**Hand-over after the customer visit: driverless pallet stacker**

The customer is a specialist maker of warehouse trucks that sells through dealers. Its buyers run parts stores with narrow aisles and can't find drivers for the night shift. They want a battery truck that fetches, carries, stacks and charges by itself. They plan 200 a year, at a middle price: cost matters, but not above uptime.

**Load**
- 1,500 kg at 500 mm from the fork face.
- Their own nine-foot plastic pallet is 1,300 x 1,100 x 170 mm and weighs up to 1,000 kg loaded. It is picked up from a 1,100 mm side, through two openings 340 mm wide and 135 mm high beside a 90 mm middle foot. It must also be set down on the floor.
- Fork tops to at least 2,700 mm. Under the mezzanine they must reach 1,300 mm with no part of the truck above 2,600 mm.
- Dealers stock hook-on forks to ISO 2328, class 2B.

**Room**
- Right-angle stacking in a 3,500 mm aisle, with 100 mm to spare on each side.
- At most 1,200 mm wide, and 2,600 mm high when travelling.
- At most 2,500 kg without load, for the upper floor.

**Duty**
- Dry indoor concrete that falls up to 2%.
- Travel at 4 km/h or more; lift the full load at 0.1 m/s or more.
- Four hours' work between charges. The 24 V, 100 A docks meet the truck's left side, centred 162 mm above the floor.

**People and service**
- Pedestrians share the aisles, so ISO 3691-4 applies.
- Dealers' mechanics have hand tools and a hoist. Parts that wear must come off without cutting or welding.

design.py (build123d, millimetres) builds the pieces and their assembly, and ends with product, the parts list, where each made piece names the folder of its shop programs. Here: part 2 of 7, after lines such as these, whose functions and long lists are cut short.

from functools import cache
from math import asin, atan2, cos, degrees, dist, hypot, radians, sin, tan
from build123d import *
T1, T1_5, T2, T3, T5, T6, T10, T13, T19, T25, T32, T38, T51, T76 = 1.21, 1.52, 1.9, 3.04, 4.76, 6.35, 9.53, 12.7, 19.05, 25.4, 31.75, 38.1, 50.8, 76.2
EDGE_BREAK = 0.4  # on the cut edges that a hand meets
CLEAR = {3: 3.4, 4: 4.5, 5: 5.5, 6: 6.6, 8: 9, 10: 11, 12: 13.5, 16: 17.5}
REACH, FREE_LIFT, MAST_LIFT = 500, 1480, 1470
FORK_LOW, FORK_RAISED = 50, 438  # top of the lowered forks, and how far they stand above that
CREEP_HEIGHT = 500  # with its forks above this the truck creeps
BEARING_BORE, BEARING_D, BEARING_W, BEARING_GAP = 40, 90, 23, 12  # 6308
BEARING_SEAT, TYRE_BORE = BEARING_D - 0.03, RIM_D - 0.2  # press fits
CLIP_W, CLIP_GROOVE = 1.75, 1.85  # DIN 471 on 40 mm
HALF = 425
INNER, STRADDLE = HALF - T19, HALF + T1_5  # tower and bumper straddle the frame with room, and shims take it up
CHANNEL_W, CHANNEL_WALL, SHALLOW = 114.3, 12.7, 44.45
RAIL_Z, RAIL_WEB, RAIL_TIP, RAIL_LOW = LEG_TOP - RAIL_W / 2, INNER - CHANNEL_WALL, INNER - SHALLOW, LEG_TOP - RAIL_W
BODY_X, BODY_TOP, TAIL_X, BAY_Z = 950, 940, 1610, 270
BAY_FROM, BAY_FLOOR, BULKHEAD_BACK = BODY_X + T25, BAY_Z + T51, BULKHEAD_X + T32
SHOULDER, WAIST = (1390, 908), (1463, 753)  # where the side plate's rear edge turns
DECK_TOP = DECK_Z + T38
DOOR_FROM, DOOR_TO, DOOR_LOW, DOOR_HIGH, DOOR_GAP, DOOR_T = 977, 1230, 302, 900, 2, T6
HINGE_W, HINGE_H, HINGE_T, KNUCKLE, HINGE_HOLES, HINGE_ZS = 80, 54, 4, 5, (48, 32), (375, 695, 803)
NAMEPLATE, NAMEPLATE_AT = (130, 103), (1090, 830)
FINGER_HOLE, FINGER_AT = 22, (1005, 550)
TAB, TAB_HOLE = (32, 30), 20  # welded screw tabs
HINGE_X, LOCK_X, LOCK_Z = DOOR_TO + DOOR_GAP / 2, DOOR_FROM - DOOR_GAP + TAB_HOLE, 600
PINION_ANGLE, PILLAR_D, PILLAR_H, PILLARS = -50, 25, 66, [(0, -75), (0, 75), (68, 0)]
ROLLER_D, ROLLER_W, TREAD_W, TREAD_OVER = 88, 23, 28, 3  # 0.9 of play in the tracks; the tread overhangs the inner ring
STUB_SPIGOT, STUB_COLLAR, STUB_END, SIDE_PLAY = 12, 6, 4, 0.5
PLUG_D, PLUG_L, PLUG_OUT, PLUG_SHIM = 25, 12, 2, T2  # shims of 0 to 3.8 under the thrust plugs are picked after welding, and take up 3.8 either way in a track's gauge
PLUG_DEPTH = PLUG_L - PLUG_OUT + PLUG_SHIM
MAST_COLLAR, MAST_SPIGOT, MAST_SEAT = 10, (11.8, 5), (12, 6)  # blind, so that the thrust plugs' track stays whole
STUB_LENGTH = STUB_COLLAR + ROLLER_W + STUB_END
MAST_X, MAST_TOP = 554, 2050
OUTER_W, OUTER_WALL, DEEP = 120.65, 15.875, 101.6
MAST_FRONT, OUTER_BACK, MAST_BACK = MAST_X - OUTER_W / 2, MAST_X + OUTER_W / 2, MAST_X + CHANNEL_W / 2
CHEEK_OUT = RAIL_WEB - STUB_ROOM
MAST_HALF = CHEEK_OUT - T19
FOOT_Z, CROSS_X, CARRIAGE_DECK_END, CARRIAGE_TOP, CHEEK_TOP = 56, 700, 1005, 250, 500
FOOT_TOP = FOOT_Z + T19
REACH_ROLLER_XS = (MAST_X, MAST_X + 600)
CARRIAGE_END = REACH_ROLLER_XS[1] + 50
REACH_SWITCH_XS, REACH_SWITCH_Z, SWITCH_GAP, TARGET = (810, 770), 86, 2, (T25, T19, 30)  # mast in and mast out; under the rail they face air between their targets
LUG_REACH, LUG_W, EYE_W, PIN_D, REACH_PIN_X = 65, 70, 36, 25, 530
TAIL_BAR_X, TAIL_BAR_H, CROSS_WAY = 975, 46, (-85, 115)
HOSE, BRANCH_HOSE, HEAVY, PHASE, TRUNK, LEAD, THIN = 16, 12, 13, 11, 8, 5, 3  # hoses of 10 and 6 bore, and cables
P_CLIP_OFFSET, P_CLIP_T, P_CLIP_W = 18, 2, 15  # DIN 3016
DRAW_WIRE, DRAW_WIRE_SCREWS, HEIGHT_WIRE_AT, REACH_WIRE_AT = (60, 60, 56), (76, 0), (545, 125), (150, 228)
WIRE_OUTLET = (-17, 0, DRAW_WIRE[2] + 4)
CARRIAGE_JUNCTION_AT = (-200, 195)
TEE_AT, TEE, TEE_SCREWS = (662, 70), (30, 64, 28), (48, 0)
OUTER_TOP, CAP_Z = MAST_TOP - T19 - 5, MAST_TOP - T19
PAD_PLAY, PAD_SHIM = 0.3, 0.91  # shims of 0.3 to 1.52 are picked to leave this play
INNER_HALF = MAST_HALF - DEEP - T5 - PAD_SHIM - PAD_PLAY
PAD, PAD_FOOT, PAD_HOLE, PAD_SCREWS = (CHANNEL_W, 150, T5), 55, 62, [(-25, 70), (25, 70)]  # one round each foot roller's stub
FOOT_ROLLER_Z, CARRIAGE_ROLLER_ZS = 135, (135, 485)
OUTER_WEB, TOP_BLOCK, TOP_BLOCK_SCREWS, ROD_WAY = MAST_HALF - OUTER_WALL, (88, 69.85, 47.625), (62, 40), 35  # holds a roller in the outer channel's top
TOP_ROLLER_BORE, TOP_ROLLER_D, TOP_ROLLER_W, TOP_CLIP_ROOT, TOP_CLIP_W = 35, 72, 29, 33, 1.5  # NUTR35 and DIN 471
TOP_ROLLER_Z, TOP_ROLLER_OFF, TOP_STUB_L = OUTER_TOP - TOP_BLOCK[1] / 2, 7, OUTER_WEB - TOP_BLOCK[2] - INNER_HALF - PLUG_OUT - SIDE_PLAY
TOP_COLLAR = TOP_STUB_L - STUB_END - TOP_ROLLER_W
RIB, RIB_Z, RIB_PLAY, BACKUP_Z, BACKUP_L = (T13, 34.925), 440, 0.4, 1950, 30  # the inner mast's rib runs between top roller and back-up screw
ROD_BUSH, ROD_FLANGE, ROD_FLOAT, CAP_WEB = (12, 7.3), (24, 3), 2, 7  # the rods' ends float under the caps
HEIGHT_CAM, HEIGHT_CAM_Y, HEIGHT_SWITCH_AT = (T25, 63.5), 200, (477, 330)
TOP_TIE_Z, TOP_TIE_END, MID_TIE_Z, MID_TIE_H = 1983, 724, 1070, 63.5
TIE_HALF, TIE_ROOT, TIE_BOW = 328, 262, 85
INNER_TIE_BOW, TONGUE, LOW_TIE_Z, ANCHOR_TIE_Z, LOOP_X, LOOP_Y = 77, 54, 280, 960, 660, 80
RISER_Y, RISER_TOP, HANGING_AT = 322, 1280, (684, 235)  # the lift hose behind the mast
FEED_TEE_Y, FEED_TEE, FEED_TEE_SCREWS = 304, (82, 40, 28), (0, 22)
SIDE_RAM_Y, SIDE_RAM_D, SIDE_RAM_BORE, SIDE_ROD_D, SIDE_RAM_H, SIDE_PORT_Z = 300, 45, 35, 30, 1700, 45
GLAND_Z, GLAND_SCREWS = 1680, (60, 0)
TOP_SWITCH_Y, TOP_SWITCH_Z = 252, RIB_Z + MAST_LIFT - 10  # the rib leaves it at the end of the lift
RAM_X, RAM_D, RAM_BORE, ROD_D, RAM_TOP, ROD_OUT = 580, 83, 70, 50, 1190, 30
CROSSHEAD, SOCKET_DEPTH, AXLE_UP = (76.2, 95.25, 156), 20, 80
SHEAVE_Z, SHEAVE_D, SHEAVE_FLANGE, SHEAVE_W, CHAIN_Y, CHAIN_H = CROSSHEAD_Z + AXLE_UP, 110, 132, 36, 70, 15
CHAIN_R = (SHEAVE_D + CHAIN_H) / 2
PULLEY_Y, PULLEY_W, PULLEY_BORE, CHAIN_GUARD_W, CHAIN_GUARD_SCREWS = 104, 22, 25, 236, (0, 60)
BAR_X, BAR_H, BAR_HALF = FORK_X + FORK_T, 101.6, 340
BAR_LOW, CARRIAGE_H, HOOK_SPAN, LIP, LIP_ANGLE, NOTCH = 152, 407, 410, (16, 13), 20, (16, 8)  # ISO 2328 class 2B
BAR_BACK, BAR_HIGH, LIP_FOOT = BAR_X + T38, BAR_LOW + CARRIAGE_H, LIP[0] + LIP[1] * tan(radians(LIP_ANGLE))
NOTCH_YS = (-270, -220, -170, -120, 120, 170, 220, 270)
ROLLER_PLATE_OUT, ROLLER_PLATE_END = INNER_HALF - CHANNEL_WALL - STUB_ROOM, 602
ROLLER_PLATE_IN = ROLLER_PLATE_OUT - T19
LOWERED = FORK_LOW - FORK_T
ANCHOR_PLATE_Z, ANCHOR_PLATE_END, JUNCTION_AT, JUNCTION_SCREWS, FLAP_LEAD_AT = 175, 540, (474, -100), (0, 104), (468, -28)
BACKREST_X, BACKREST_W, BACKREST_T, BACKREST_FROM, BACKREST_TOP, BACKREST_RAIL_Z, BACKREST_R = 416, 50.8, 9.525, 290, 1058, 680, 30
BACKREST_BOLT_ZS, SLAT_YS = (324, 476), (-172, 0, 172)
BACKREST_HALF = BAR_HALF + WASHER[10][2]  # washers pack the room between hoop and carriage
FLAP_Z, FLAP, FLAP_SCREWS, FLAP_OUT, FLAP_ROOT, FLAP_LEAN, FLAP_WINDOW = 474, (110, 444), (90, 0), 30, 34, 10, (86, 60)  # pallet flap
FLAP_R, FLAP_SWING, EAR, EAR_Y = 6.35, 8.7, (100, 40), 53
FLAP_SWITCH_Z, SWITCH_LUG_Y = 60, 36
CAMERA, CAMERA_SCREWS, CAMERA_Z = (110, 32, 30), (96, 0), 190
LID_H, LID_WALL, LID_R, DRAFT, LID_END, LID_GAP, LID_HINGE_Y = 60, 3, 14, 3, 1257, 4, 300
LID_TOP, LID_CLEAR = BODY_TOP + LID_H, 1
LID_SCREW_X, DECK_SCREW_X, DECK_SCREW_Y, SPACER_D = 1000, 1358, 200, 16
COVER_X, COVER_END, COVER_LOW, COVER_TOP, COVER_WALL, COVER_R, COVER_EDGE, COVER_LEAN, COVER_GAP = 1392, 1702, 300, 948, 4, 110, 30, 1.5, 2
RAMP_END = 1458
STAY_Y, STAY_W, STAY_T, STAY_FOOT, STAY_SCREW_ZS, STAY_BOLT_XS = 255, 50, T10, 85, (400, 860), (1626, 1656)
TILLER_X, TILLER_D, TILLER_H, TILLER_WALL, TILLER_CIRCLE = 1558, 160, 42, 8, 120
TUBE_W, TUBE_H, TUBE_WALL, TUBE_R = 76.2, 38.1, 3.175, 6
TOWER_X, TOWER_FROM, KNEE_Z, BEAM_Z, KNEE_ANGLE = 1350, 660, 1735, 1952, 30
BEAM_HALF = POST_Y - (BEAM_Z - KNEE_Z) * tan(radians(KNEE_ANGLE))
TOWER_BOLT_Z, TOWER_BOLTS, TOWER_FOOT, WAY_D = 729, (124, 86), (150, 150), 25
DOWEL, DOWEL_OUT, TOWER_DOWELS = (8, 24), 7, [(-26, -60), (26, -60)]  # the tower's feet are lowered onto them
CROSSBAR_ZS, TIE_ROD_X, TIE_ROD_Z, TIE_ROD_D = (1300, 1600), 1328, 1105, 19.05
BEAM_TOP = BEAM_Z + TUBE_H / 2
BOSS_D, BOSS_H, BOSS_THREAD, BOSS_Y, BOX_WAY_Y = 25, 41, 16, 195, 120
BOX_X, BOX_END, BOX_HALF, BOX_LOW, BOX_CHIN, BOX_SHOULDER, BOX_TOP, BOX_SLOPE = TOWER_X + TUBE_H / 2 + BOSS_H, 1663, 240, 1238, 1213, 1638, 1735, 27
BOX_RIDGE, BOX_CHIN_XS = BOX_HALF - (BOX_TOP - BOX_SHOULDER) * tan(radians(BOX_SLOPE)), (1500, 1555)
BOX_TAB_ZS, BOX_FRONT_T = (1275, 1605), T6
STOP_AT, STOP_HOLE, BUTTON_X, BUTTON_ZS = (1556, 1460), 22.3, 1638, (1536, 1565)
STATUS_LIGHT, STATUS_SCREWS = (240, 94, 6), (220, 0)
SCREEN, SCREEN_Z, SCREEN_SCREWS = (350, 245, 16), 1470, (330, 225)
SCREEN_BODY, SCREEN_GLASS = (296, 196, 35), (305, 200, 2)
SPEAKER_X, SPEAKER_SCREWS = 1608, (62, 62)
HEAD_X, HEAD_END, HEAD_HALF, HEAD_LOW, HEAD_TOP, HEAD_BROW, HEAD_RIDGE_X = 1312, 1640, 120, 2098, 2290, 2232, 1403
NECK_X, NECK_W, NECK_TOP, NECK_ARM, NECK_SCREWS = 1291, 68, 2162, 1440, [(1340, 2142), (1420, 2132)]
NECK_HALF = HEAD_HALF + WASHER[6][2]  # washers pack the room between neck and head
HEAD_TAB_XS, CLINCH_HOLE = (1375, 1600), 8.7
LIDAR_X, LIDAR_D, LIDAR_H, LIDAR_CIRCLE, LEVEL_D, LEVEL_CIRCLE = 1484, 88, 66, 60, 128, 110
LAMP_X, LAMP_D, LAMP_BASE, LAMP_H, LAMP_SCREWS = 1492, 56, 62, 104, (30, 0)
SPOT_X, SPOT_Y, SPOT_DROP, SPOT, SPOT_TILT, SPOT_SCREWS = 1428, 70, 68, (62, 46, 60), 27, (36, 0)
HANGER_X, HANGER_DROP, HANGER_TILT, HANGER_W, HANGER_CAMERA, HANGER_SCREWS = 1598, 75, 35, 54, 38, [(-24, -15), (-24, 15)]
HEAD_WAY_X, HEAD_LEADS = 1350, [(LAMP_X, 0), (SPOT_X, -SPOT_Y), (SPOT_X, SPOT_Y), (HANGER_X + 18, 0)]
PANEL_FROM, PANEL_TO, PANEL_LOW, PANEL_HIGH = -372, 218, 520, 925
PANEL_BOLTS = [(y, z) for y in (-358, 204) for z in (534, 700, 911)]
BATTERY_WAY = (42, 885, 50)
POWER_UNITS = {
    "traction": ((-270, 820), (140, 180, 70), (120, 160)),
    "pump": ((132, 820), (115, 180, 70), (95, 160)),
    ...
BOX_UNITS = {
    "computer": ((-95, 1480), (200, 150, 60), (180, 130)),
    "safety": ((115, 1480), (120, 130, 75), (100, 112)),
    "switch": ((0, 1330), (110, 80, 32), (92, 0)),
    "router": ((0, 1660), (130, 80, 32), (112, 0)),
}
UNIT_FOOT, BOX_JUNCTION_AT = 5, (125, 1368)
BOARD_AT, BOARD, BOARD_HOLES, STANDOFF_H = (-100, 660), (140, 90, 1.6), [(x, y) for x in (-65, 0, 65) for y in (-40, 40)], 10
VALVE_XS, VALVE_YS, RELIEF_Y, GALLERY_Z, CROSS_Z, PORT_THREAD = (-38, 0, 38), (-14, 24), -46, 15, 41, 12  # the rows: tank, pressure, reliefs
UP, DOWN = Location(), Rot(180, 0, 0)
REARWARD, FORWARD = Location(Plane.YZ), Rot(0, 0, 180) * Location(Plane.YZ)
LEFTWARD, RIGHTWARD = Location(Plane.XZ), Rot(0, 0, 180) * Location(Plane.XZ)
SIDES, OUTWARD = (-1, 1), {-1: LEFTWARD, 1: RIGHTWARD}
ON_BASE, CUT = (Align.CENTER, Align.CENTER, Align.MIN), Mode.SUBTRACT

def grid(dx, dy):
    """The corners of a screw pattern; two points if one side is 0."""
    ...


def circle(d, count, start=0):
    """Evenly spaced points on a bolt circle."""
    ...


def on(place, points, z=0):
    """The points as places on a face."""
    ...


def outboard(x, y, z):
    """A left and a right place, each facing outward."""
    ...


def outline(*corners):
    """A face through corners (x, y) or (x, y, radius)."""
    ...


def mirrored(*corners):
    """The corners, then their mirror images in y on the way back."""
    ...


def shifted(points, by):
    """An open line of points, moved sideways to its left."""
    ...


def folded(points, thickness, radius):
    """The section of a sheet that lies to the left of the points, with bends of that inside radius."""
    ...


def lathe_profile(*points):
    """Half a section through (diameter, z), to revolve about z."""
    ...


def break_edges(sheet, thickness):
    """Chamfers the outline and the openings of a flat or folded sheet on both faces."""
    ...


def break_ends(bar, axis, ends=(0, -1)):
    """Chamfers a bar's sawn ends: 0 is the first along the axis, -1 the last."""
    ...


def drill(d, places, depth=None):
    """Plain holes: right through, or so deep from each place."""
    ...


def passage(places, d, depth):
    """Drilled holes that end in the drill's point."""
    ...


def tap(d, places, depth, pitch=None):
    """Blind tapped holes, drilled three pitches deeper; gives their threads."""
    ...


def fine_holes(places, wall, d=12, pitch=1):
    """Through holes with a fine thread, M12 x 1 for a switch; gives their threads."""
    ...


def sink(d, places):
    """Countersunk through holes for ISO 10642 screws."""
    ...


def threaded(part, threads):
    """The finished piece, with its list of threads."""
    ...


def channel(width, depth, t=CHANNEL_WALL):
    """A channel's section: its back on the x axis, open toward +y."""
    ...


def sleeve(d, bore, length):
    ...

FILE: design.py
# ---------------------------------------------------------------- Reach carriage and outer mast


def cheek(switches):
    """The origin is on the floor under the mast's middle."""
    with BuildPart() as part:
        with BuildSketch():
            with Locations((-MAST_X, 0)):
                add(outline((MAST_FRONT, FOOT_Z), (REACH_SWITCH_XS[0] + 20, FOOT_Z, 20), (REACH_SWITCH_XS[0] + 85, 120, 40), (CARRIAGE_END, 120, 20), (CARRIAGE_END, CARRIAGE_TOP),
                            (CROSS_X - 10, CARRIAGE_TOP), (MAST_BACK + 28, CHEEK_TOP, 10), (MAST_FRONT, CHEEK_TOP)))
        extrude(amount=T19)
        break_edges(part, T19)
        drill(BEARING_BORE, [(x - MAST_X, RAIL_Z) for x in REACH_ROLLER_XS])
        threads = fine_holes([Pos(x - MAST_X, REACH_SWITCH_Z, T19) for x in REACH_SWITCH_XS], T19) if switches else []
    return threaded(part, threads)


@cache
def make_left_cheek():
    return cheek(switches=True)


@cache
def make_right_cheek():
    return cheek(switches=False)


@cache
def make_mast_foot():
    truck = Pos(-MAST_X, 0)
    with BuildPart() as part:
        with BuildSketch():
            add(outline(*mirrored((-OUTER_W / 2, MAST_HALF), (CROSS_X + T19 - MAST_X, MAST_HALF))))
        extrude(amount=T19)
        break_edges(part, T19)
        drill(CLEAR[12], grid(0, 2 * SIDE_RAM_Y))
        drill(5, on(truck * Pos(*HEIGHT_WIRE_AT), grid(*DRAW_WIRE_SCREWS)))
        drill(6, on(truck * Pos(*TEE_AT), grid(*TEE_SCREWS)))
    return part.part


@cache
def make_cross_plate():
    with BuildPart() as part:
        with BuildSketch():
            Rectangle(2 * MAST_HALF, CARRIAGE_TOP - FOOT_TOP, align=(Align.CENTER, Align.MIN))
            with Locations((0, LUG_REACH + 10)):
                SlotOverall(96, 70, rotation=90, mode=CUT)
            with Locations(*on(Pos(0, -FOOT_TOP), [CROSS_WAY, (60 - MAST_HALF, RAIL_Z)])):
                Circle(WAY_D / 2, mode=CUT)
        extrude(amount=T19)
        tap(4, on(Pos(0, -FOOT_TOP) * Pos(*CARRIAGE_JUNCTION_AT), grid(*JUNCTION_SCREWS[::-1]), T19), 10)
    return part.part


@cache
def make_tail_bar():
    with BuildPart() as part:
        with BuildSketch():
            Rectangle(2 * MAST_HALF, TAIL_BAR_H, align=(Align.CENTER, Align.MAX))
        extrude(amount=T19)
        break_edges(part, T19)
        drill(4, [(REACH_WIRE_AT[0] - WIRE_OUTLET[0], REACH_WIRE_AT[1] - CARRIAGE_TOP)])  # the draw wire's stud
    return part.part


@cache
def make_carriage_deck():
    with BuildPart() as part:
        with BuildSketch():
            add(outline(*mirrored((0, CHEEK_OUT - 6, 6), (CARRIAGE_DECK_END - CROSS_X, CHEEK_OUT - 6, 6))))
        extrude(amount=T10)
        break_edges(part, T10)
    return part.part


def journal(collar, d=BEARING_BORE, width=ROLLER_W, root=37.5, clip=CLIP_GROOVE):
    """Half the section of a stub's collar, roller seat and circlip groove."""
    groove, end = collar + width + 0.1, collar + width + STUB_END
    return [(d + 10, 0), (d + 10, collar), (d, collar), (d, groove), (root, groove), (root, groove + clip), (d, groove + clip), (d, end - 0.5), (d - 1, end)]


def plug_seat(end):
    """Half the section of the bore in a stub's end."""
    return [(PLUG_D + 1, end), (PLUG_D, end - 0.5), (PLUG_D, end - PLUG_DEPTH), (0, end - PLUG_DEPTH)]


@cache
def make_roller_stub():
    spigot = BEARING_BORE - 0.3
    with BuildPart() as part:
        revolve(lathe_profile((0, -STUB_SPIGOT), (spigot - 2, -STUB_SPIGOT), (spigot, 1 - STUB_SPIGOT), (spigot, 0), *journal(STUB_COLLAR), *plug_seat(STUB_LENGTH)), Axis.Z)
    return part.part


@cache
def make_top_stub():
    (d, long), seat = MAST_SPIGOT, journal(TOP_COLLAR, TOP_ROLLER_BORE, TOP_ROLLER_W, TOP_CLIP_ROOT, TOP_CLIP_W + 0.1)
    with BuildPart() as part:
        revolve(lathe_profile((0, -long), (d - 1, -long), (d, 0.5 - long), (d, 0), *seat, *plug_seat(TOP_STUB_L)), Axis.Z)
    return part.part


@cache
def make_top_block():
    """Screwed into an outer channel's top once the inner mast is in; the cylinder's rod passes through it. z points to the middle."""
    with BuildPart() as part:
        Box(*TOP_BLOCK, align=ON_BASE)
        drill(ROD_WAY, [Pos(0, 0, OUTER_WEB - SIDE_RAM_Y) * LEFTWARD])
        drill(MAST_SEAT[0], [(-TOP_ROLLER_OFF, 0, TOP_BLOCK[2])], MAST_SEAT[1])
        tap(10, [p * DOWN for p in on(UP, grid(*TOP_BLOCK_SCREWS))], 24)
    return part.part


@cache
def make_mast_stub():
    """Its collar lifts the roller over the side pad; its end passes the mast cylinder by 9 mm."""
    (d, long), seat = MAST_SPIGOT, journal(MAST_COLLAR)
    with BuildPart() as part:
        revolve(lathe_profile((0, -long), (d - 1, -long), (d, 0.5 - long), (d, 0), *seat, (0, seat[-1][1])), Axis.Z)
    return part.part


@cache
def make_thrust_plug():
    d = PLUG_D + 0.08
    with BuildPart() as part:
        revolve(lathe_profile((0, 0), (d - 2, 0), (d, 1), (d, PLUG_L - 0.5), (d - 1, PLUG_L), (0, PLUG_L)), Axis.Z)
    return part.part


@cache
def make_plug_shim():
    with BuildPart() as part:
        Cylinder(PLUG_D / 2 - 0.5, PLUG_SHIM, align=ON_BASE)
    return part.part


def outer_channel(side):
    """Stands on the origin, open toward +y; the rear flange is +x on the left channel and -x on the right one."""
    rear = Pos(-side * OUTER_W / 2, 0) * REARWARD
    with BuildPart() as part:
        with BuildSketch():
            add(channel(OUTER_W, DEEP, OUTER_WALL))
        extrude(amount=OUTER_TOP - FOOT_TOP)
        break_ends(part, Axis.Z, [-1])
        sink(8, on(LEFTWARD * Pos(0, GLAND_Z), grid(*GLAND_SCREWS)))
        sink(10, on(LEFTWARD * Pos(0, TOP_ROLLER_Z - FOOT_TOP), grid(*TOP_BLOCK_SCREWS)))
        drill(WAY_D, on(rear, [(MAST_HALF - SIDE_RAM_Y, SIDE_PORT_Z)]), OUTER_WALL)
        drill(10, on(rear, [(MAST_HALF - TOP_SWITCH_Y, BACKUP_Z - FOOT_TOP)]), OUTER_WALL)
        threads = fine_holes([Pos(-OUTER_W / 2, MAST_HALF - TOP_SWITCH_Y, TOP_SWITCH_Z - FOOT_TOP) * FORWARD], OUTER_WALL) if side > 0 else []
    return threaded(part, threads)


@cache
def make_left_outer_channel():
    return outer_channel(-1)


@cache
def make_right_outer_channel():
    return outer_channel(1)


@cache
def make_height_cam():
    """On the outer mast's front. The height switch sees its edge only while the forks are low; the origin is at that edge's top."""
    with BuildPart() as part:
        Box(*HEIGHT_CAM, CREEP_HEIGHT - FORK_LOW + 20, align=(Align.MAX, Align.MIN, Align.MAX))
    return part.part


@cache
def make_outer_top_tie():
    """Bows back from the channels so that the inner mast passes inside it."""
    with BuildPart() as part:
        with BuildSketch():
            add(outline(*mirrored((TIE_BOW, TIE_ROOT - TIE_BOW, 20), (0, TIE_ROOT), (0, TIE_HALF), (TOP_TIE_END - OUTER_BACK, TIE_HALF, 15))))
        extrude(amount=T19)
        break_edges(part, T19)
    return part.part


@cache
def make_outer_mid_tie(broken=True):
    half = [(0, MAST_HALF - 4), (0, TIE_ROOT), (TIE_BOW, TIE_ROOT - TIE_BOW)]
    with BuildPart() as part:
        with BuildSketch():
            add(folded(mirrored(*half), T10, T13))
        extrude(amount=MID_TIE_H)
        if broken:
            break_edges(part, T10)
        drill(6, on(Pos(T10, 0, MID_TIE_H / 2) * REARWARD, [(P_CLIP_OFFSET - RISER_Y, 0), *[(FEED_TEE_Y, z) for _, z in grid(*FEED_TEE_SCREWS)]]), T10)
    return part.part


# ---------------------------------------------------------------- Inner mast and crosshead


@cache
def make_inner_channel():
    with BuildPart() as part:
        with BuildSketch():
            add(channel(CHANNEL_W, SHALLOW))
        extrude(amount=CAP_Z - FOOT_TOP)
        seat = LEFTWARD * Pos(0, FOOT_ROLLER_Z - FOOT_TOP)
        passage([seat], *MAST_SEAT)
        drill(6, on(seat, PAD_SCREWS))
    return part.part


@cache
def make_mast_rib():
    """The top roller's track, on the inner channel's back."""
    with BuildPart() as part:
        Box(*RIB, CAP_Z - RIB_Z, align=(Align.CENTER, Align.MAX, Align.MIN))
    return part.part


@cache
def make_mast_cap():
    """Rests on a mast cylinder's rod, which stands at the origin, and stops the fork carriage."""
    w, inward = CHANNEL_W / 2 + 4, SIDE_RAM_Y - ROLLER_PLATE_IN
    with BuildPart() as part:
        with BuildSketch():
            add(outline((-w, SIDE_RAM_Y - MAST_HALF, 5), (w, SIDE_RAM_Y - MAST_HALF, 5), (w, inward, 10), (-w, inward, 10)))
        extrude(amount=T19)
        with Locations((0, 0, T19)):
            CounterBoreHole(ROD_BUSH[0] / 2 + ROD_FLOAT, ROD_FLANGE[0] / 2 + ROD_FLOAT, T19 - CAP_WEB)
    return part.part


@cache
def make_rod_bush():
    """Screwed tight to a rod's end, it keeps the cap from lifting off and lets it slide, greased, so that the rod takes no side load."""
    (d, long), (flange, t) = ROD_BUSH, ROD_FLANGE
    with BuildPart() as part:
        revolve(lathe_profile((CLEAR[8] - 0.5, 0), (d - 0.6, 0), (d, 0.3), (d, long), (flange, long), (flange, long + t), (CLEAR[8] - 0.5, long + t)), Axis.Z)
    return part.part


INNER_TIE_BACK = [(0, INNER_HALF), (8, INNER_HALF), (INNER_TIE_BOW, INNER_HALF - INNER_TIE_BOW + 4, 20)]
RAM_ON_TIE = RAM_X - MAST_BACK
TONGUE_FRONT = [(RAM_ON_TIE - TONGUE, TONGUE, TONGUE - 4), (0, TONGUE, 6)]


@cache
def make_inner_top_tie():
    with BuildPart() as part:
        with BuildSketch():
            add(outline(*mirrored((50, 140, 15), (0, INNER_HALF - SHALLOW - 5), *INNER_TIE_BACK)))
        extrude(amount=T19)
        break_edges(part, T19)
    return part.part


@cache
def make_anchor_tie():
    with BuildPart() as part:
        with BuildSketch():
            add(outline(*mirrored(*TONGUE_FRONT, *INNER_TIE_BACK)))
        extrude(amount=T38)
        drill(RAM_D + 2.5, [(RAM_ON_TIE, 0)])
        drill(CLEAR[16], on(Pos(RAM_ON_TIE + CHAIN_R, 0), grid(0, 2 * CHAIN_Y)))
        threads = fine_holes([Pos(RAM_ON_TIE + CHAIN_R, -PULLEY_Y, T38)], T38, 16, 1.5)
    return threaded(part, threads)


@cache
def make_ram_tie():
    with BuildPart() as part:
        with BuildSketch():
            add(outline(*mirrored(*TONGUE_FRONT, *INNER_TIE_BACK)))
        extrude(amount=T51)
        with Locations((RAM_ON_TIE, 0, T51)):
            CounterBoreHole(CLEAR[12] / 2, 20, 12)
        drill(WAY_D, [(LOOP_X - MAST_BACK, -LOOP_Y)])
    return part.part


def pad(thickness):
    """The origin is on its roller stub."""
    with BuildPart() as part:
        with BuildSketch():
            with Locations((0, PAD[1] / 2 - PAD_FOOT)):
                RectangleRounded(*PAD[:2], 5)
        extrude(amount=thickness)
        drill(PAD_HOLE, [(0, 0)])
        drill(CLEAR[6], PAD_SCREWS)
    return part.part


@cache
def make_side_pad():
    """Slides greased on the outer channel's bare flange tips."""
    return pad(PAD[2])


@cache
def make_pad_shim():
    return pad(PAD_SHIM)


SET_SCREW_PLACES = [Pos(CROSSHEAD[0] / 2, 0, z) * REARWARD for z in (SOCKET_DEPTH / 2, AXLE_UP)]


@cache
def make_crosshead():
    with BuildPart() as part:
        Box(*CROSSHEAD, align=ON_BASE)
        drill(ROD_D, [(0, 0)], SOCKET_DEPTH)
        drill(ROD_D, [Pos(0, 0, AXLE_UP) * LEFTWARD])
        drill(8, SET_SCREW_PLACES, (CROSSHEAD[0] - ROD_D) / 2 + 2)
        tap(6, on(UP, grid(*CHAIN_GUARD_SCREWS), CROSSHEAD[2]), 12)
    return part.part


SHEAVE_SEAT, PULLEY_END = CHAIN_Y - BEARING_W / 2, PULLEY_Y + PULLEY_W / 2 + 0.5


@cache
def make_sheave_axle():
    """z points to the left, where the cable pulley runs."""
    d, big, small, groove = BEARING_BORE, ROD_D - 0.05, PULLEY_BORE - 0.2, SHEAVE_SEAT + BEARING_W + 0.1
    seat = [(big - 1, SHEAVE_SEAT), (d, SHEAVE_SEAT), (d, groove), (37.5, groove), (37.5, groove + CLIP_GROOVE), (d, groove + CLIP_GROOVE)]
    shoulder = PULLEY_END - PULLEY_W - 1
    with BuildPart() as part:
        revolve(lathe_profile((0, -groove - 5), (d - 2, -groove - 5), (d, -groove - 4), *[(a, -z) for a, z in seat[::-1]], (big, 0.5 - SHEAVE_SEAT), (big, SHEAVE_SEAT - 0.5), *seat,
                              (d, shoulder - 1), (d - 2, shoulder), (small, shoulder), (small, PULLEY_END), (23.9, PULLEY_END), (23.9, PULLEY_END + 1.5), (small, PULLEY_END + 1.5),
                              (small, PULLEY_END + 4), (small - 2, PULLEY_END + 5), (0, PULLEY_END + 5)), Axis.Z)
    return part.part


@cache
def make_chain_sheave():
    w, tread, d, c = SHEAVE_W / 2, 12, BEARING_SEAT, EDGE_BREAK
    with BuildPart() as part:
        revolve(lathe_profile((d - 8, -w), (SHEAVE_FLANGE - 2, -w), (SHEAVE_FLANGE, 1 - w), (SHEAVE_FLANGE, -tread - c), (SHEAVE_FLANGE - 2 * c, -tread), (SHEAVE_D, -tread),
                              (SHEAVE_D, tread), (SHEAVE_FLANGE - 2 * c, tread), (SHEAVE_FLANGE, tread + c), (SHEAVE_FLANGE, w - 1), (SHEAVE_FLANGE - 2, w),
                              (d + 2, w), (d, w - 1), (d, -BEARING_W / 2), (d - 8, -BEARING_W / 2)), Axis.Z)
    return part.part


@cache
def make_cable_pulley():
    w, root, rim = PULLEY_W / 2, 2 * CHAIN_R - TRUNK, SHEAVE_FLANGE + 6
    with BuildPart() as part:
        revolve(lathe_profile((PULLEY_BORE, -w), (rim, -w), (rim, -6), (root, -6), (root, 6), (rim, 6), (rim, w), (PULLEY_BORE, w)), Axis.Z)
    return part.part


@cache
def make_chain_guard():
    with BuildPart() as part:
        with BuildSketch(Plane.XZ):
            add(folded([(-70, -28), (-42, 0), (42, 0), (70, -28)], T3, T3))
        extrude(amount=CHAIN_GUARD_W / 2, both=True)
        drill(CLEAR[6], grid(*CHAIN_GUARD_SCREWS))
    return part.part


# ---------------------------------------------------------------- Fork carriage


BAR_FRONT = LEFTWARD  # a bar lies along x with its front face on y = 0


@cache
def make_upper_bar():
    with BuildPart() as part:
        with BuildSketch(Plane.YZ):
            add(outline((0, 0), (T38, 0), (T38, BAR_H - LIP[1]), (LIP_FOOT, BAR_H - LIP[1]), (LIP[0], BAR_H), (0, BAR_H)))
        extrude(amount=BAR_HALF, both=True)
        break_ends(part, Axis.X)
        with Locations(*[(x, 0, BAR_H) for x in NOTCH_YS]):
            Box(NOTCH[0], 2 * T38, 2 * NOTCH[1], mode=CUT)
        tap(10, [Pos(s * BAR_HALF, T38 / 2, BACKREST_BOLT_ZS[1] - BAR_HIGH + BAR_H) * Rot(0, s * 90, 0) for s in SIDES], 20)
        tap(6, on(BAR_FRONT * Pos(0, FLAP_Z - BAR_HIGH + BAR_H), grid(*FLAP_SCREWS)), 17)
    return part.part


@cache
def make_lower_bar():
    with BuildPart() as part:
        with BuildSketch(Plane.YZ):
            add(outline((0, 0), (LIP[0], 0), (LIP_FOOT, LIP[1]), (T38, LIP[1]), (T38, BAR_H), (0, BAR_H)))
        extrude(amount=BAR_HALF, both=True)
        break_ends(part, Axis.X)
        tap(4, on(BAR_FRONT * Pos(0, CAMERA_Z - BAR_LOW), grid(*CAMERA_SCREWS)), 12)
    return part.part


@cache
def make_switch_lug():
    """Hangs under the lower bar; the origin is at that bar's lower front edge."""
    middle = FLAP_SWITCH_Z - BAR_LOW
    with BuildPart() as part:
        with BuildSketch():
            add(outline((0, middle - 16, 10), (T38, middle - 16, 10), (T38, LIP[1]), (LIP_FOOT, LIP[1]), (LIP[0], 0), (0, 0)))
        extrude(amount=T6)
        threads = fine_holes([Pos(T38 / 2, middle, T6)], T6)
    return threaded(part, threads)


@cache
def make_carriage_post():
    with BuildPart() as part:
        Box(T38, T38, CARRIAGE_H - 2 * BAR_H, align=ON_BASE)
        tap(10, [Pos(0, -T38 / 2, BACKREST_BOLT_ZS[0] - BAR_LOW - BAR_H) * LEFTWARD], 20)
    return part.part


@cache
def make_roller_plate():
    """Meets the mast foot at the bottom of the free lift and the mast cap at its top; the right one holds the height switch."""
    front, back = BAR_BACK - MAST_X, ROLLER_PLATE_END - MAST_X
    low, high = FOOT_TOP - LOWERED, CAP_Z - LOWERED - FREE_LIFT
    with BuildPart() as part:
        with BuildSketch():
            add(outline((front, BAR_LOW + LIP[1]), (front + 55, low, 10), (back, low, 15), (back, high, 15), (front, high)))
        extrude(amount=T19)
        break_edges(part, T19)
        drill(BEARING_BORE, [(0, z - LOWERED) for z in CARRIAGE_ROLLER_ZS])
        threads = fine_holes(on(Pos(-MAST_X, 0), [HEIGHT_SWITCH_AT], T19), T19)
    return threaded(part, threads)


@cache
def make_anchor_plate():
    truck, end = Pos(-BAR_BACK, 0), ANCHOR_PLATE_END - BAR_BACK
    with BuildPart() as part:
        with BuildSketch():
            add(outline(*mirrored((0, ROLLER_PLATE_IN), (end, ROLLER_PLATE_IN), (end, 48, 6), (end - 50, 48, 8))))
        extrude(amount=T25)
        drill(CLEAR[16], on(truck * Pos(RAM_X - CHAIN_R, 0), grid(0, 2 * CHAIN_Y)))
        drill(16, on(truck, [FLAP_LEAD_AT]))
        tap(4, on(truck * Pos(*JUNCTION_AT), grid(*JUNCTION_SCREWS), T25), 10)
        drill(4, on(truck * Pos(*HEIGHT_WIRE_AT), [WIRE_OUTLET[:2]]))  # the draw wire's stud
    return part.part


@cache
def make_backrest_hoop():
    """Lies in the xy plane, open toward -y, with its lower ends on the x axis."""
    high = BACKREST_TOP - BACKREST_T - BACKREST_FROM
    with BuildPart() as part:
        with BuildSketch():
            add(folded([(-BACKREST_HALF, 0), (-BACKREST_HALF, high), (BACKREST_HALF, high), (BACKREST_HALF, 0)], BACKREST_T, BACKREST_R))
        extrude(amount=BACKREST_W / 2, both=True)
        drill(CLEAR[10], [Pos(0, z - BACKREST_FROM, BAR_X + T38 / 2 - BACKREST_X) * REARWARD for z in BACKREST_BOLT_ZS])
    return part.part


@cache
def make_backrest_rail():
    with BuildPart() as part:
        Box(BACKREST_W, 2 * BACKREST_HALF, BACKREST_T, align=ON_BASE)
    return part.part


@cache
def make_backrest_slat():
    with BuildPart() as part:
        Box(BACKREST_W, BACKREST_T, BACKREST_TOP - BACKREST_RAIL_Z - 2 * BACKREST_T, align=ON_BASE)
    return part.part


FLAP_LEAF = Pos(0, -FLAP_ROOT) * Rot(-FLAP_LEAN, 0, 0)  # its root, from between its screws


@cache
def make_pallet_flap(broken=True):
    """A spring leaf whose toe stands 60 mm ahead of the forks' faces; the camera looks through it. The origin is at its root.

    Its ear slides past the switch, which is made from 44 mm to fully home; a pallet against the heels lies at 20. Fully home takes 9 N and 190 MPa.
    """
    (w, length), tab, top, t = FLAP, FLAP_LEAF.inverse(), 15, T1
    toe, edge, relief = top + FLAP_ROOT - length, FLAP_R - EAR_Y, 8
    with BuildPart() as part:
        with BuildSketch(Plane.YZ):
            add(folded([(toe, 0), (0, 0), tuple((tab * Pos(0, top)).position)[1:]], t, FLAP_R))
        extrude(amount=w / 2, both=True)
        fillet([e for row in (0, -2, -1) for e in part.edges().group_by(Axis.Y)[row] if abs(e.length - t) < 0.01], 8)
        with BuildSketch():
            with Locations((0, (CAMERA_Z + FLAP_ROOT - FLAP_Z) / cos(radians(FLAP_LEAN)))):
                RectangleRounded(*FLAP_WINDOW, 5)
            add(outline((-w, toe - 1), (edge, toe - 1), (edge, toe + EAR[1] + relief), (-w, toe + EAR[1] + relief)))
            with Locations((edge, toe + EAR[1] + relief / 2)):
                Circle(relief / 2)
        extrude(amount=t, mode=CUT)
        with BuildSketch(Plane.XZ.offset(-toe)):
            add(folded([(-EAR_Y, -EAR[0]), (-EAR_Y, 0), (0, 0)], t, FLAP_R))
        extrude(amount=-EAR[1])
        if broken:
            break_edges(part, t)
        drill(CLEAR[6], on(tab, grid(*FLAP_SCREWS)))
    return part.part


@cache
def make_flap_spacer():
    """Also stops a fork short of the flap and the camera."""
    return sleeve(PILLAR_D, CLEAR[6], FLAP_OUT)


# ---------------------------------------------------------------- Covers


@cache
def make_side_door():
    """The origin is on the hinge line, at floor level."""
    with BuildPart() as part:
        with BuildSketch():
            with Locations(((DOOR_FROM + DOOR_TO) / 2 - HINGE_X, (DOOR_LOW + DOOR_HIGH) / 2)):
                RectangleRounded(DOOR_TO - DOOR_FROM, DOOR_HIGH - DOOR_LOW, 10)
        extrude(amount=DOOR_T)
        break_edges(part, DOOR_T)
        drill(5, [(x, z + y) for z in HINGE_ZS for x, y in grid(*HINGE_HOLES) if x < 0])
        drill(CLEAR[6], [(LOCK_X - HINGE_X, LOCK_Z)])
        drill(FINGER_HOLE, on(Pos(-HINGE_X, 0), [FINGER_AT]))
    return part.part


@cache
def make_nameplate():
    with BuildPart() as part:
        with BuildSketch():
            RectangleRounded(*NAMEPLATE, 3)
        extrude(amount=T1)
    return part.part


def tray_form(length, inset, below=0):
    """The solid over which a lid is drawn, inset from its outside; it stands on the origin."""
    spread = 2 * (below * tan(radians(DRAFT)) - inset)
    with BuildPart() as form:
        with BuildSketch(Plane.XY.offset(-below)):
            RectangleRounded(length + spread, 2 * (HALF - LID_CLEAR) + spread, LID_R + 6 + spread / 2)
        extrude(amount=LID_H - inset + below, taper=DRAFT)
        fillet(form.edges().group_by(Axis.Z)[-1], LID_R - inset)
    return form.part


LID_L, TOP_DECK_L = LID_END - BODY_X, SHOULDER[0] - LID_END - LID_GAP
LID_X, TOP_DECK_X, LID_HINGE_X = BODY_X + LID_L / 2, SHOULDER[0] - TOP_DECK_L / 2, LID_END + LID_GAP / 2
LID_HINGE_HOLES = [(LID_HINGE_X + x, s * LID_HINGE_Y + y) for s in SIDES for x, y in grid(*HINGE_HOLES)]
LID_SCREWS = [(LID_SCREW_X, s * (INNER - TAB_HOLE)) for s in SIDES]

TOP_DECK_SCREWS = [(BULKHEAD_BACK + TAB_HOLE, s * DECK_SCREW_Y) for s in SIDES] + [(DECK_SCREW_X, s * (INNER - TAB_HOLE)) for s in SIDES]


@cache
def make_battery_lid():
    with BuildPart() as part:
        add(tray_form(LID_L, 0, -LID_CLEAR))
        add(tray_form(LID_L, LID_WALL, 5), mode=CUT)
        drill(CLEAR[5] + 0.5, on(Pos(-LID_X, 0), [p for p in LID_HINGE_HOLES if p[0] < LID_HINGE_X]))
        drill(CLEAR[8] - 1, on(Pos(-LID_X, 0), LID_SCREWS))
    return part.part


@cache
def make_top_deck():
    with BuildPart() as part:
        add(tray_form(TOP_DECK_L, 0, -LID_CLEAR))
        add(tray_form(TOP_DECK_L, LID_WALL, 5), mode=CUT)
        drill(CLEAR[5] + 0.5, on(Pos(-TOP_DECK_X, 0), [p for p in LID_HINGE_HOLES if p[0] > LID_HINGE_X]))
        drill(CLEAR[8] - 1, on(Pos(-TOP_DECK_X, 0), TOP_DECK_SCREWS))
    return part.part


@cache
def make_lid_spacer():
    return sleeve(SPACER_D - 0.5, CLEAR[6], LID_H - LID_WALL)


COVER_BACK = Pos(COVER_END - COVER_X, 0, 0) * Rot(0, -COVER_LEAN, 0) * REARWARD
COVER_ROOF = Pos(RAMP_END - COVER_X, 0, COVER_TOP - COVER_LOW) * Rot(0, DRAFT, 0)
COVER_SCREWS = [(s * STAY_Y, z - COVER_LOW) for s in SIDES for z in STAY_SCREW_ZS]
TILLER_PLACE = COVER_ROOF * Pos(TILLER_X - RAMP_END, 0)
COVER_NOTCH = WAIST[0] + COVER_GAP - COVER_X


def cover_side():
    """What the cover keeps, seen from the side: its front edge follows the side plates."""
    return outline((0, BODY_TOP), (0, SHOULDER[1] - COVER_LOW, 60), (COVER_NOTCH, WAIST[1] - COVER_LOW, 120), (COVER_NOTCH, 0, 20), (COVER_END, 0), (COVER_END, BODY_TOP))


def cover_form(inset, beyond=0):
    """The solid over which the rear cover is drawn, inset from its outside and run on beyond its open front and bottom."""
    depth, ramp, roof = COVER_END - COVER_X, RAMP_END - COVER_X, COVER_TOP - COVER_LOW
    draft, lean, lip = tan(radians(DRAFT)), tan(radians(COVER_LEAN)), LID_TOP - 4 - COVER_LOW
    high = (roof - (depth - ramp) * draft) / (1 - lean * draft)
    back = shifted([(depth + (beyond + 9) * lean, -beyond - 9), (depth - high * lean, high), (ramp, roof), (8, lip), (-beyond - 9, lip + (beyond + 17) * draft)], inset)
    side = HALF - inset / cos(radians(DRAFT))
    with BuildPart() as form:
        with BuildSketch(Plane.XZ):
            add(outline(back[0], back[1], (*back[2], 40 + inset), (*back[3], 14 - inset), back[4], (back[4][0], back[0][1])))
        extrude(amount=HALF + 20, both=True)
        with BuildSketch(Plane.XY.offset(-beyond)):
            add(outline(*mirrored((-beyond, side + beyond * draft), (depth + 20, side - (depth + 20) * draft))))
        extrude(amount=2 * roof, mode=Mode.INTERSECT)
        fillet([e for e in form.edges() if e.length > roof / 2 and e.center().X > depth - 40 and abs(e.center().Y) > HALF / 2], COVER_R - inset)
        top = max(form.faces(), key=lambda f: f.area * (f.normal_at().Z > 0.9))
        fillet([e for e in top.edges() if e.center().X > ramp + 30], COVER_EDGE - inset)
    return form.part


@cache
def make_rear_cover():
    """The origin is at its lower front, on the centre line."""
    with BuildPart() as part:
        add(cover_form(0, 20))
        add(cover_form(COVER_WALL, 30), mode=CUT)
        with BuildSketch(Plane.XZ):
            add(cover_side())
        extrude(amount=HALF + 20, both=True, mode=Mode.INTERSECT)
        drill(CLEAR[8] - 1, on(COVER_BACK, COVER_SCREWS), 2 * COVER_WALL)
        drill(CLEAR[5], on(TILLER_PLACE, circle(TILLER_CIRCLE, 3)), 2 * COVER_WALL)
    return part.part


@cache
def make_tiller_cap():
    with BuildPart() as part:
        revolve(lathe_profile((TILLER_CIRCLE - 24, 0), (TILLER_D, 0), (TILLER_D, TILLER_H, 6), (0, TILLER_H), (0, TILLER_H - TILLER_WALL), (TILLER_CIRCLE - 24, TILLER_H - TILLER_WALL)), Axis.Z)
        tap(5, [p * DOWN for p in on(UP, circle(TILLER_CIRCLE, 3))], 14)
    return part.part


STAY_X = COVER_END - COVER_WALL / cos(radians(COVER_LEAN)) - (DECK_TOP - COVER_LOW) * tan(radians(COVER_LEAN))


@cache
def make_cover_stay():
    """The origin is at its heel."""
    high = STAY_SCREW_ZS[1] + 20 - DECK_TOP
    cover = Pos(COVER_X - STAY_X, 0, COVER_LOW - DECK_TOP) * COVER_BACK
    with BuildPart() as part:
        with BuildSketch(Plane.XZ):
            add(folded([(-STAY_FOOT, 0), (0, 0), (-high * tan(radians(COVER_LEAN)), high)], STAY_T, 15))
        extrude(amount=STAY_W / 2, both=True)
        drill(CLEAR[8], [(x - STAY_X, 0) for x in STAY_BOLT_XS])
        drill(6, on(cover, [(0, z - COVER_LOW) for z in STAY_SCREW_ZS]), 2 * STAY_T)
    return part.part


# ---------------------------------------------------------------- Tower


def tube(length, start=0, end=0):
    """Box tube along z; bevels shorten its +y side."""
    with BuildPart() as part:
        with BuildSketch(Plane.XY.offset(-TUBE_H)):
            RectangleRounded(TUBE_W, TUBE_H, TUBE_R)
            RectangleRounded(TUBE_W - 2 * TUBE_WALL, TUBE_H - 2 * TUBE_WALL, TUBE_R - TUBE_WALL, mode=CUT)
        extrude(amount=length + 2 * TUBE_H)
        split(bisect_by=Plane((0, 0, 0), z_dir=(0, -tan(radians(start)), 1)))
        split(bisect_by=Plane((0, 0, length), z_dir=(0, -tan(radians(end)), -1)))
    return part.part


KNEE_L, KNEE_BEVEL, BEAM_BEVEL = (BEAM_Z - KNEE_Z) / cos(radians(KNEE_ANGLE)), KNEE_ANGLE / 2, 45 - KNEE_ANGLE / 2
CROSSBAR_HALF = STRADDLE + T6


@cache
def make_tower_post():
    with BuildPart() as part:
        add(tube(KNEE_Z - TOWER_FROM, end=KNEE_BEVEL))
        drill(WAY_D, [Pos(0, TUBE_H / 2, z - TOWER_FROM) * RIGHTWARD for z in (TOWER_BOLT_Z, *CROSSBAR_ZS)], 2 * TUBE_WALL)
    return part.part


@cache
def make_tower_knee():
    return tube(KNEE_L, KNEE_BEVEL, BEAM_BEVEL)


@cache
def make_tower_beam():
    with BuildPart() as part:
        add(tube(2 * BEAM_HALF, BEAM_BEVEL, BEAM_BEVEL))
        drill(WAY_D, [Pos(0, -TUBE_H / 2, BEAM_HALF) * LEFTWARD], 2 * TUBE_WALL)
    return part.part


@cache
def make_tower_crossbar():
    with BuildPart() as part:
        add(tube(2 * CROSSBAR_HALF))
        drill(WAY_D, [Pos(0, TUBE_H / 2, CROSSBAR_HALF + s * BOX_WAY_Y) * RIGHTWARD for s in SIDES], 2 * TUBE_WALL)
    return part.part


@cache
def make_tie_rod():
    with BuildPart() as part:
        Cylinder(TIE_ROD_D / 2, 2 * CROSSBAR_HALF)
    return part.part


def tower_foot(thickness):
    r = DOWEL[0] / 2 + 0.3
    with BuildPart() as part:
        with BuildSketch():
            RectangleRounded(*TOWER_FOOT, 12)
            with Locations(*TOWER_DOWELS):
                add(outline((-9, -20), (9, -20), (r, -6), (r, r, 4), (-r, r, 4), (-r, -6)), mode=CUT)
        extrude(amount=thickness)
        drill(CLEAR[10], grid(*TOWER_BOLTS))
        drill(WAY_D, [(0, 0)])
    return part.part


@cache
def make_tower_foot():
    return tower_foot(T6)


@cache
def make_tower_shim():
    return tower_foot(STRADDLE - HALF)


@cache
def make_box_boss():
    with BuildPart() as part:
        revolve(lathe_profile((0, 0), (BOSS_D, 0), (BOSS_D, BOSS_H - 0.5), (BOSS_D - 1, BOSS_H), (0, BOSS_H)), Axis.Z)
        tap(8, [Pos(0, 0, BOSS_H)], BOSS_THREAD)
    return part.part


@cache
def make_neck():
    """Holds the head between its cheeks, with slots to level it; the origin is under the middle of its web."""
    half, high, truck = NECK_HALF + T5, NECK_TOP - BEAM_TOP, Pos(-NECK_X, -BEAM_TOP)
    arm, web = HEAD_LOW + 10 - BEAM_TOP, high - 26
    with BuildPart() as part:
        with BuildSketch():
            add(folded([(NECK_ARM - NECK_X, half), (0, half), (0, -half), (NECK_ARM - NECK_X, -half)], T5, T6))
        extrude(amount=high)
        with BuildSketch(Plane.XZ):
            add(outline((0, 0), (NECK_W, 0), (NECK_W, arm, 40), (NECK_ARM - NECK_X, arm, 12), (NECK_ARM - NECK_X, high, 12), (24, high, 8), (24, web, 5), (0, web)))
            with Locations(truck * Pos(*NECK_SCREWS[0])):
                SlotOverall(18, CLEAR[6], rotation=90, mode=CUT)
            with Locations(truck * Pos(*NECK_SCREWS[1])):
                Circle(CLEAR[6] / 2, mode=CUT)
        extrude(amount=half, both=True, mode=Mode.INTERSECT)
    return part.part


# ---------------------------------------------------------------- Control box: x across, y up from its floor, z from its front

BOX_DEPTH = BOX_END - BOX_X
BOX_SECTION = [(BOX_HALF, BOX_CHIN - BOX_LOW), (BOX_HALF, BOX_SHOULDER - BOX_LOW), (BOX_RIDGE, BOX_TOP - BOX_LOW)]
BOX_SECTION += [(-y, z) for y, z in BOX_SECTION[::-1]]
BOX_FLOOR = [(0, BOX_CHIN - BOX_LOW), (BOX_CHIN_XS[0] - BOX_X, BOX_CHIN - BOX_LOW), (BOX_CHIN_XS[1] - BOX_X, 0), (BOX_DEPTH, 0)]
BOX_PLACE = Pos(BOX_X, 0, BOX_LOW) * REARWARD
STATUS_PLACES = [Pos((BOX_X + BOX_END) / 2, s * (BOX_HALF + BOX_RIDGE) / 2, (BOX_SHOULDER + BOX_TOP) / 2) * OUTWARD[s] * Rot(-BOX_SLOPE, 0, 0) for s in SIDES]
STOP_PLACES = outboard(STOP_AT[0], BOX_HALF, STOP_AT[1])
BUTTON_PLACES = [Pos(BUTTON_X, -BOX_HALF, z) * LEFTWARD for z in BUTTON_ZS]
ANTENNA_PLACE = Pos(BOX_X + 70, 0, BOX_TOP)
BOX_BOLTS = [(s * BOSS_Y, z) for z in CROSSBAR_ZS for s in SIDES]
BOX_DOOR_SCREWS = [(s * (BOX_HALF - T2 - TAB_HOLE), z) for s in SIDES for z in BOX_TAB_ZS]


def in_box(places):
    return [BOX_PLACE.inverse() * p for p in places]


def unit_screws(units):
    return [(y + a, z + b) for (y, z), _, pattern in units.values() for a, b in grid(*pattern)]


@cache
def make_box_hood(broken=True):
    with BuildPart() as part:
        with BuildSketch():
            add(folded(BOX_SECTION, T2, T3))
        extrude(amount=BOX_DEPTH)
        with BuildSketch(Plane((0, 0, 0), x_dir=(0, 0, 1), z_dir=(-1, 0, 0))):
            add(outline(*BOX_FLOOR[1:], (BOX_DEPTH, BOX_CHIN - BOX_LOW)))
        extrude(amount=BOX_HALF, both=True, mode=CUT)
        if broken:
            break_edges(part, T2)
        drill(STOP_HOLE, in_box(STOP_PLACES), 2 * T2)
        drill(12.3, in_box(BUTTON_PLACES + [ANTENNA_PLACE]), 2 * T2)
        drill(10, in_box(STATUS_PLACES), 2 * T2)
        drill(CLEAR[4], in_box([p for light in STATUS_PLACES for p in on(light, grid(*STATUS_SCREWS))]), 2 * T2)
    return part.part


def box_wall(gap, low):
    """The room inside the hood, less a gap all round."""
    inside = shifted(BOX_SECTION, T2 + gap)
    return outline((inside[0][0], low), *[(*p, T3) for p in inside[1:-1]], (inside[-1][0], low))


@cache
def make_box_front():
    truck = Pos(0, -BOX_LOW)
    with BuildPart() as part:
        with BuildSketch():
            add(box_wall(0, BOX_CHIN - BOX_LOW))
        extrude(amount=BOX_FRONT_T)
        drill(CLEAR[8], on(truck, BOX_BOLTS))
        drill(WAY_D, on(truck, [(s * BOX_WAY_Y, z) for z in CROSSBAR_ZS for s in SIDES]))
        drill(5, on(truck, unit_screws(BOX_UNITS)))
        drill(4, on(truck * Pos(*BOX_JUNCTION_AT), grid(*JUNCTION_SCREWS[::-1])))
    return part.part


GRILLE_D, GRILLE = 6, [(0, 0), *circle(22, 6), *circle(44, 12)]  # under the speaker


@cache
def make_box_floor(broken=True):
    """Built like the truck: x to the rear, z up."""
    speaker = Pos(SPEAKER_X - BOX_X, 0)
    with BuildPart() as part:
        with BuildSketch(Plane.XZ):
            add(folded([(BOX_FRONT_T, BOX_CHIN - BOX_LOW), *BOX_FLOOR[1:]], T2, T3))
        extrude(amount=BOX_HALF - T2, both=True)
        if broken:
            break_edges(part, T2)
        drill(CLEAR[4], on(speaker, grid(*SPEAKER_SCREWS)))
        drill(GRILLE_D, on(speaker, GRILLE))
        if broken:
            chamfer(part.edges(Select.LAST).filter_by(GeomType.CIRCLE).group_by(Axis.Z)[0], EDGE_BREAK)
    return part.part


@cache
def make_box_door():
    truck = Pos(0, -BOX_LOW)
    with BuildPart() as part:
        with BuildSketch():
            add(box_wall(1, T2 + 1))
            with Locations(truck * Pos(0, SCREEN_Z)):
                RectangleRounded(SCREEN_BODY[0] + 4, SCREEN_BODY[1] + 4, 3, mode=CUT)
            with Locations(*on(truck, [(x, BOX_TAB_ZS[0] + dz) for x in (-130, -65, 0, 65, 130) for dz in (0, 14, 28)])):
                SlotOverall(50, 5, mode=CUT)  # vents
        extrude(amount=T3)
        break_edges(part, T3)
        drill(CLEAR[6], on(truck, BOX_DOOR_SCREWS))
        drill(CLEAR[4], on(truck * Pos(0, SCREEN_Z), grid(*SCREEN_SCREWS)))
    return part.part


# ---------------------------------------------------------------- Sensor head: the origin is under the middle of its front

HEAD_L = HEAD_END - HEAD_X
HEAD_SECTION = [(HEAD_L, 0), (HEAD_L, HEAD_TOP - HEAD_LOW), (HEAD_RIDGE_X - HEAD_X, HEAD_TOP - HEAD_LOW), (0, HEAD_BROW - HEAD_LOW), (0, 0)]
HEAD_FLOOR_SCREWS = [(x, s * (HEAD_HALF - T3 - TAB_HOLE)) for s in SIDES for x in HEAD_TAB_XS]


@cache
def make_head_wrap(broken=True):
    lidar = Pos(LIDAR_X - HEAD_X, 0, HEAD_TOP - HEAD_LOW)
    with BuildPart() as part:
        with BuildSketch(Plane.XZ):
            add(folded(HEAD_SECTION, T3, T6))
        extrude(amount=HEAD_HALF - T3, both=True)
        if broken:
            break_edges(part, T3)
        drill(CLEAR[5], on(lidar, circle(LEVEL_CIRCLE, 3, 90)), 2 * T3)
        drill(LIDAR_CIRCLE + 16, [lidar], 2 * T3)
    return part.part


@cache
def make_head_side():
    with BuildPart() as part:
        with BuildSketch():
            add(outline(HEAD_SECTION[0], *[(*p, T6 + T3) for p in HEAD_SECTION[1:-1]], HEAD_SECTION[-1]))
        extrude(amount=T3)
        break_edges(part, T3)
        drill(CLINCH_HOLE, on(Pos(-HEAD_X, -HEAD_LOW), NECK_SCREWS))
    return part.part


@cache
def make_head_floor():
    truck = Pos(-HEAD_X, 0)
    with BuildPart() as part:
        with BuildSketch():
            with Locations((HEAD_L / 2, 0)):
                RectangleRounded(HEAD_L - 2 * T3 - 2, 2 * (HEAD_HALF - T3 - 1), 3)
        extrude(amount=T3)
        break_edges(part, T3)
        drill(CLEAR[6], on(truck, HEAD_FLOOR_SCREWS))
        drill(WAY_D, on(truck, [(HEAD_WAY_X, 0)]))
        drill(10, on(truck, HEAD_LEADS))
        drill(CLEAR[4], on(truck * Pos(LAMP_X, 0), grid(*LAMP_SCREWS)))
        drill(CLEAR[5], on(truck * Pos(HANGER_X, 0), HANGER_SCREWS) + [p for s in SIDES for p in on(truck * Pos(SPOT_X, s * SPOT_Y), grid(*SPOT_SCREWS))])
    return part.part


@cache
def make_levelling_plate():
    """Three screws pull it down and three set screws push it up."""
    with BuildPart() as part:
        with BuildSketch():
            Circle(LEVEL_D / 2)
        extrude(amount=T6)
        drill(CLEAR[5], circle(LEVEL_CIRCLE, 3, 90))
        drill(5, circle(LEVEL_CIRCLE, 3, 105))
        drill(CLEAR[4], circle(LIDAR_CIRCLE, 4, 45))
        drill(20, [(0, 0)])
    return part.part


HANGER_FACE = Pos(0, 0, -HANGER_DROP) * Rot(0, HANGER_TILT, 0) * Pos(0, 0, -HANGER_CAMERA) * REARWARD


@cache
def make_camera_hanger():
    """The origin is at its heel under the head's floor."""
    toe = (HANGER_FACE * Pos(0, -CAMERA[1] / 2)).position
    with BuildPart() as part:
        with BuildSketch(Plane.XZ):
            add(folded([(toe.X, toe.Z), (0, -HANGER_DROP), (0, 0), (-36, 0)], T3, T3))
        extrude(amount=HANGER_W / 2, both=True)
        with BuildSketch(Plane(HANGER_FACE)):
            Rectangle(*CAMERA[:2])
        extrude(amount=-T3)
        drill(CLEAR[5], HANGER_SCREWS, 2 * T3)
        drill(CLEAR[4], on(HANGER_FACE, grid(*CAMERA_SCREWS)), 2 * T3)
    return part.part


# ---------------------------------------------------------------- Electrics and hydraulics


@cache
def make_power_panel():
    """Spreads the controllers' heat into the bulkhead; the origin is on the centre line at its lower edge."""
    truck = Pos(0, -PANEL_LOW)
    with BuildPart() as part:
        with BuildSketch():
            with Locations(((PANEL_FROM + PANEL_TO) / 2, (PANEL_HIGH - PANEL_LOW) / 2)):
                RectangleRounded(PANEL_TO - PANEL_FROM, PANEL_HIGH - PANEL_LOW, 8)
        extrude(amount=T10)
        drill(CLEAR[8], on(truck, PANEL_BOLTS))
        drill(BATTERY_WAY[2], on(truck, [BATTERY_WAY[:2]]))
        drill(5, on(truck, unit_screws(POWER_UNITS)))
        drill(3, on(truck * Pos(*BOARD_AT), BOARD_HOLES))
    return part.part


@cache
def make_valve_board():
    with BuildPart() as part:
        with BuildSketch():
            RectangleRounded(*BOARD[:2], 3)
        extrude(amount=BOARD[2])
        drill(3.2, BOARD_HOLES)
    return part.part


CAVITIES = [(x, y) for x in VALVE_XS for y in VALVE_YS] + [(x, RELIEF_Y) for x in VALVE_XS[1:]]
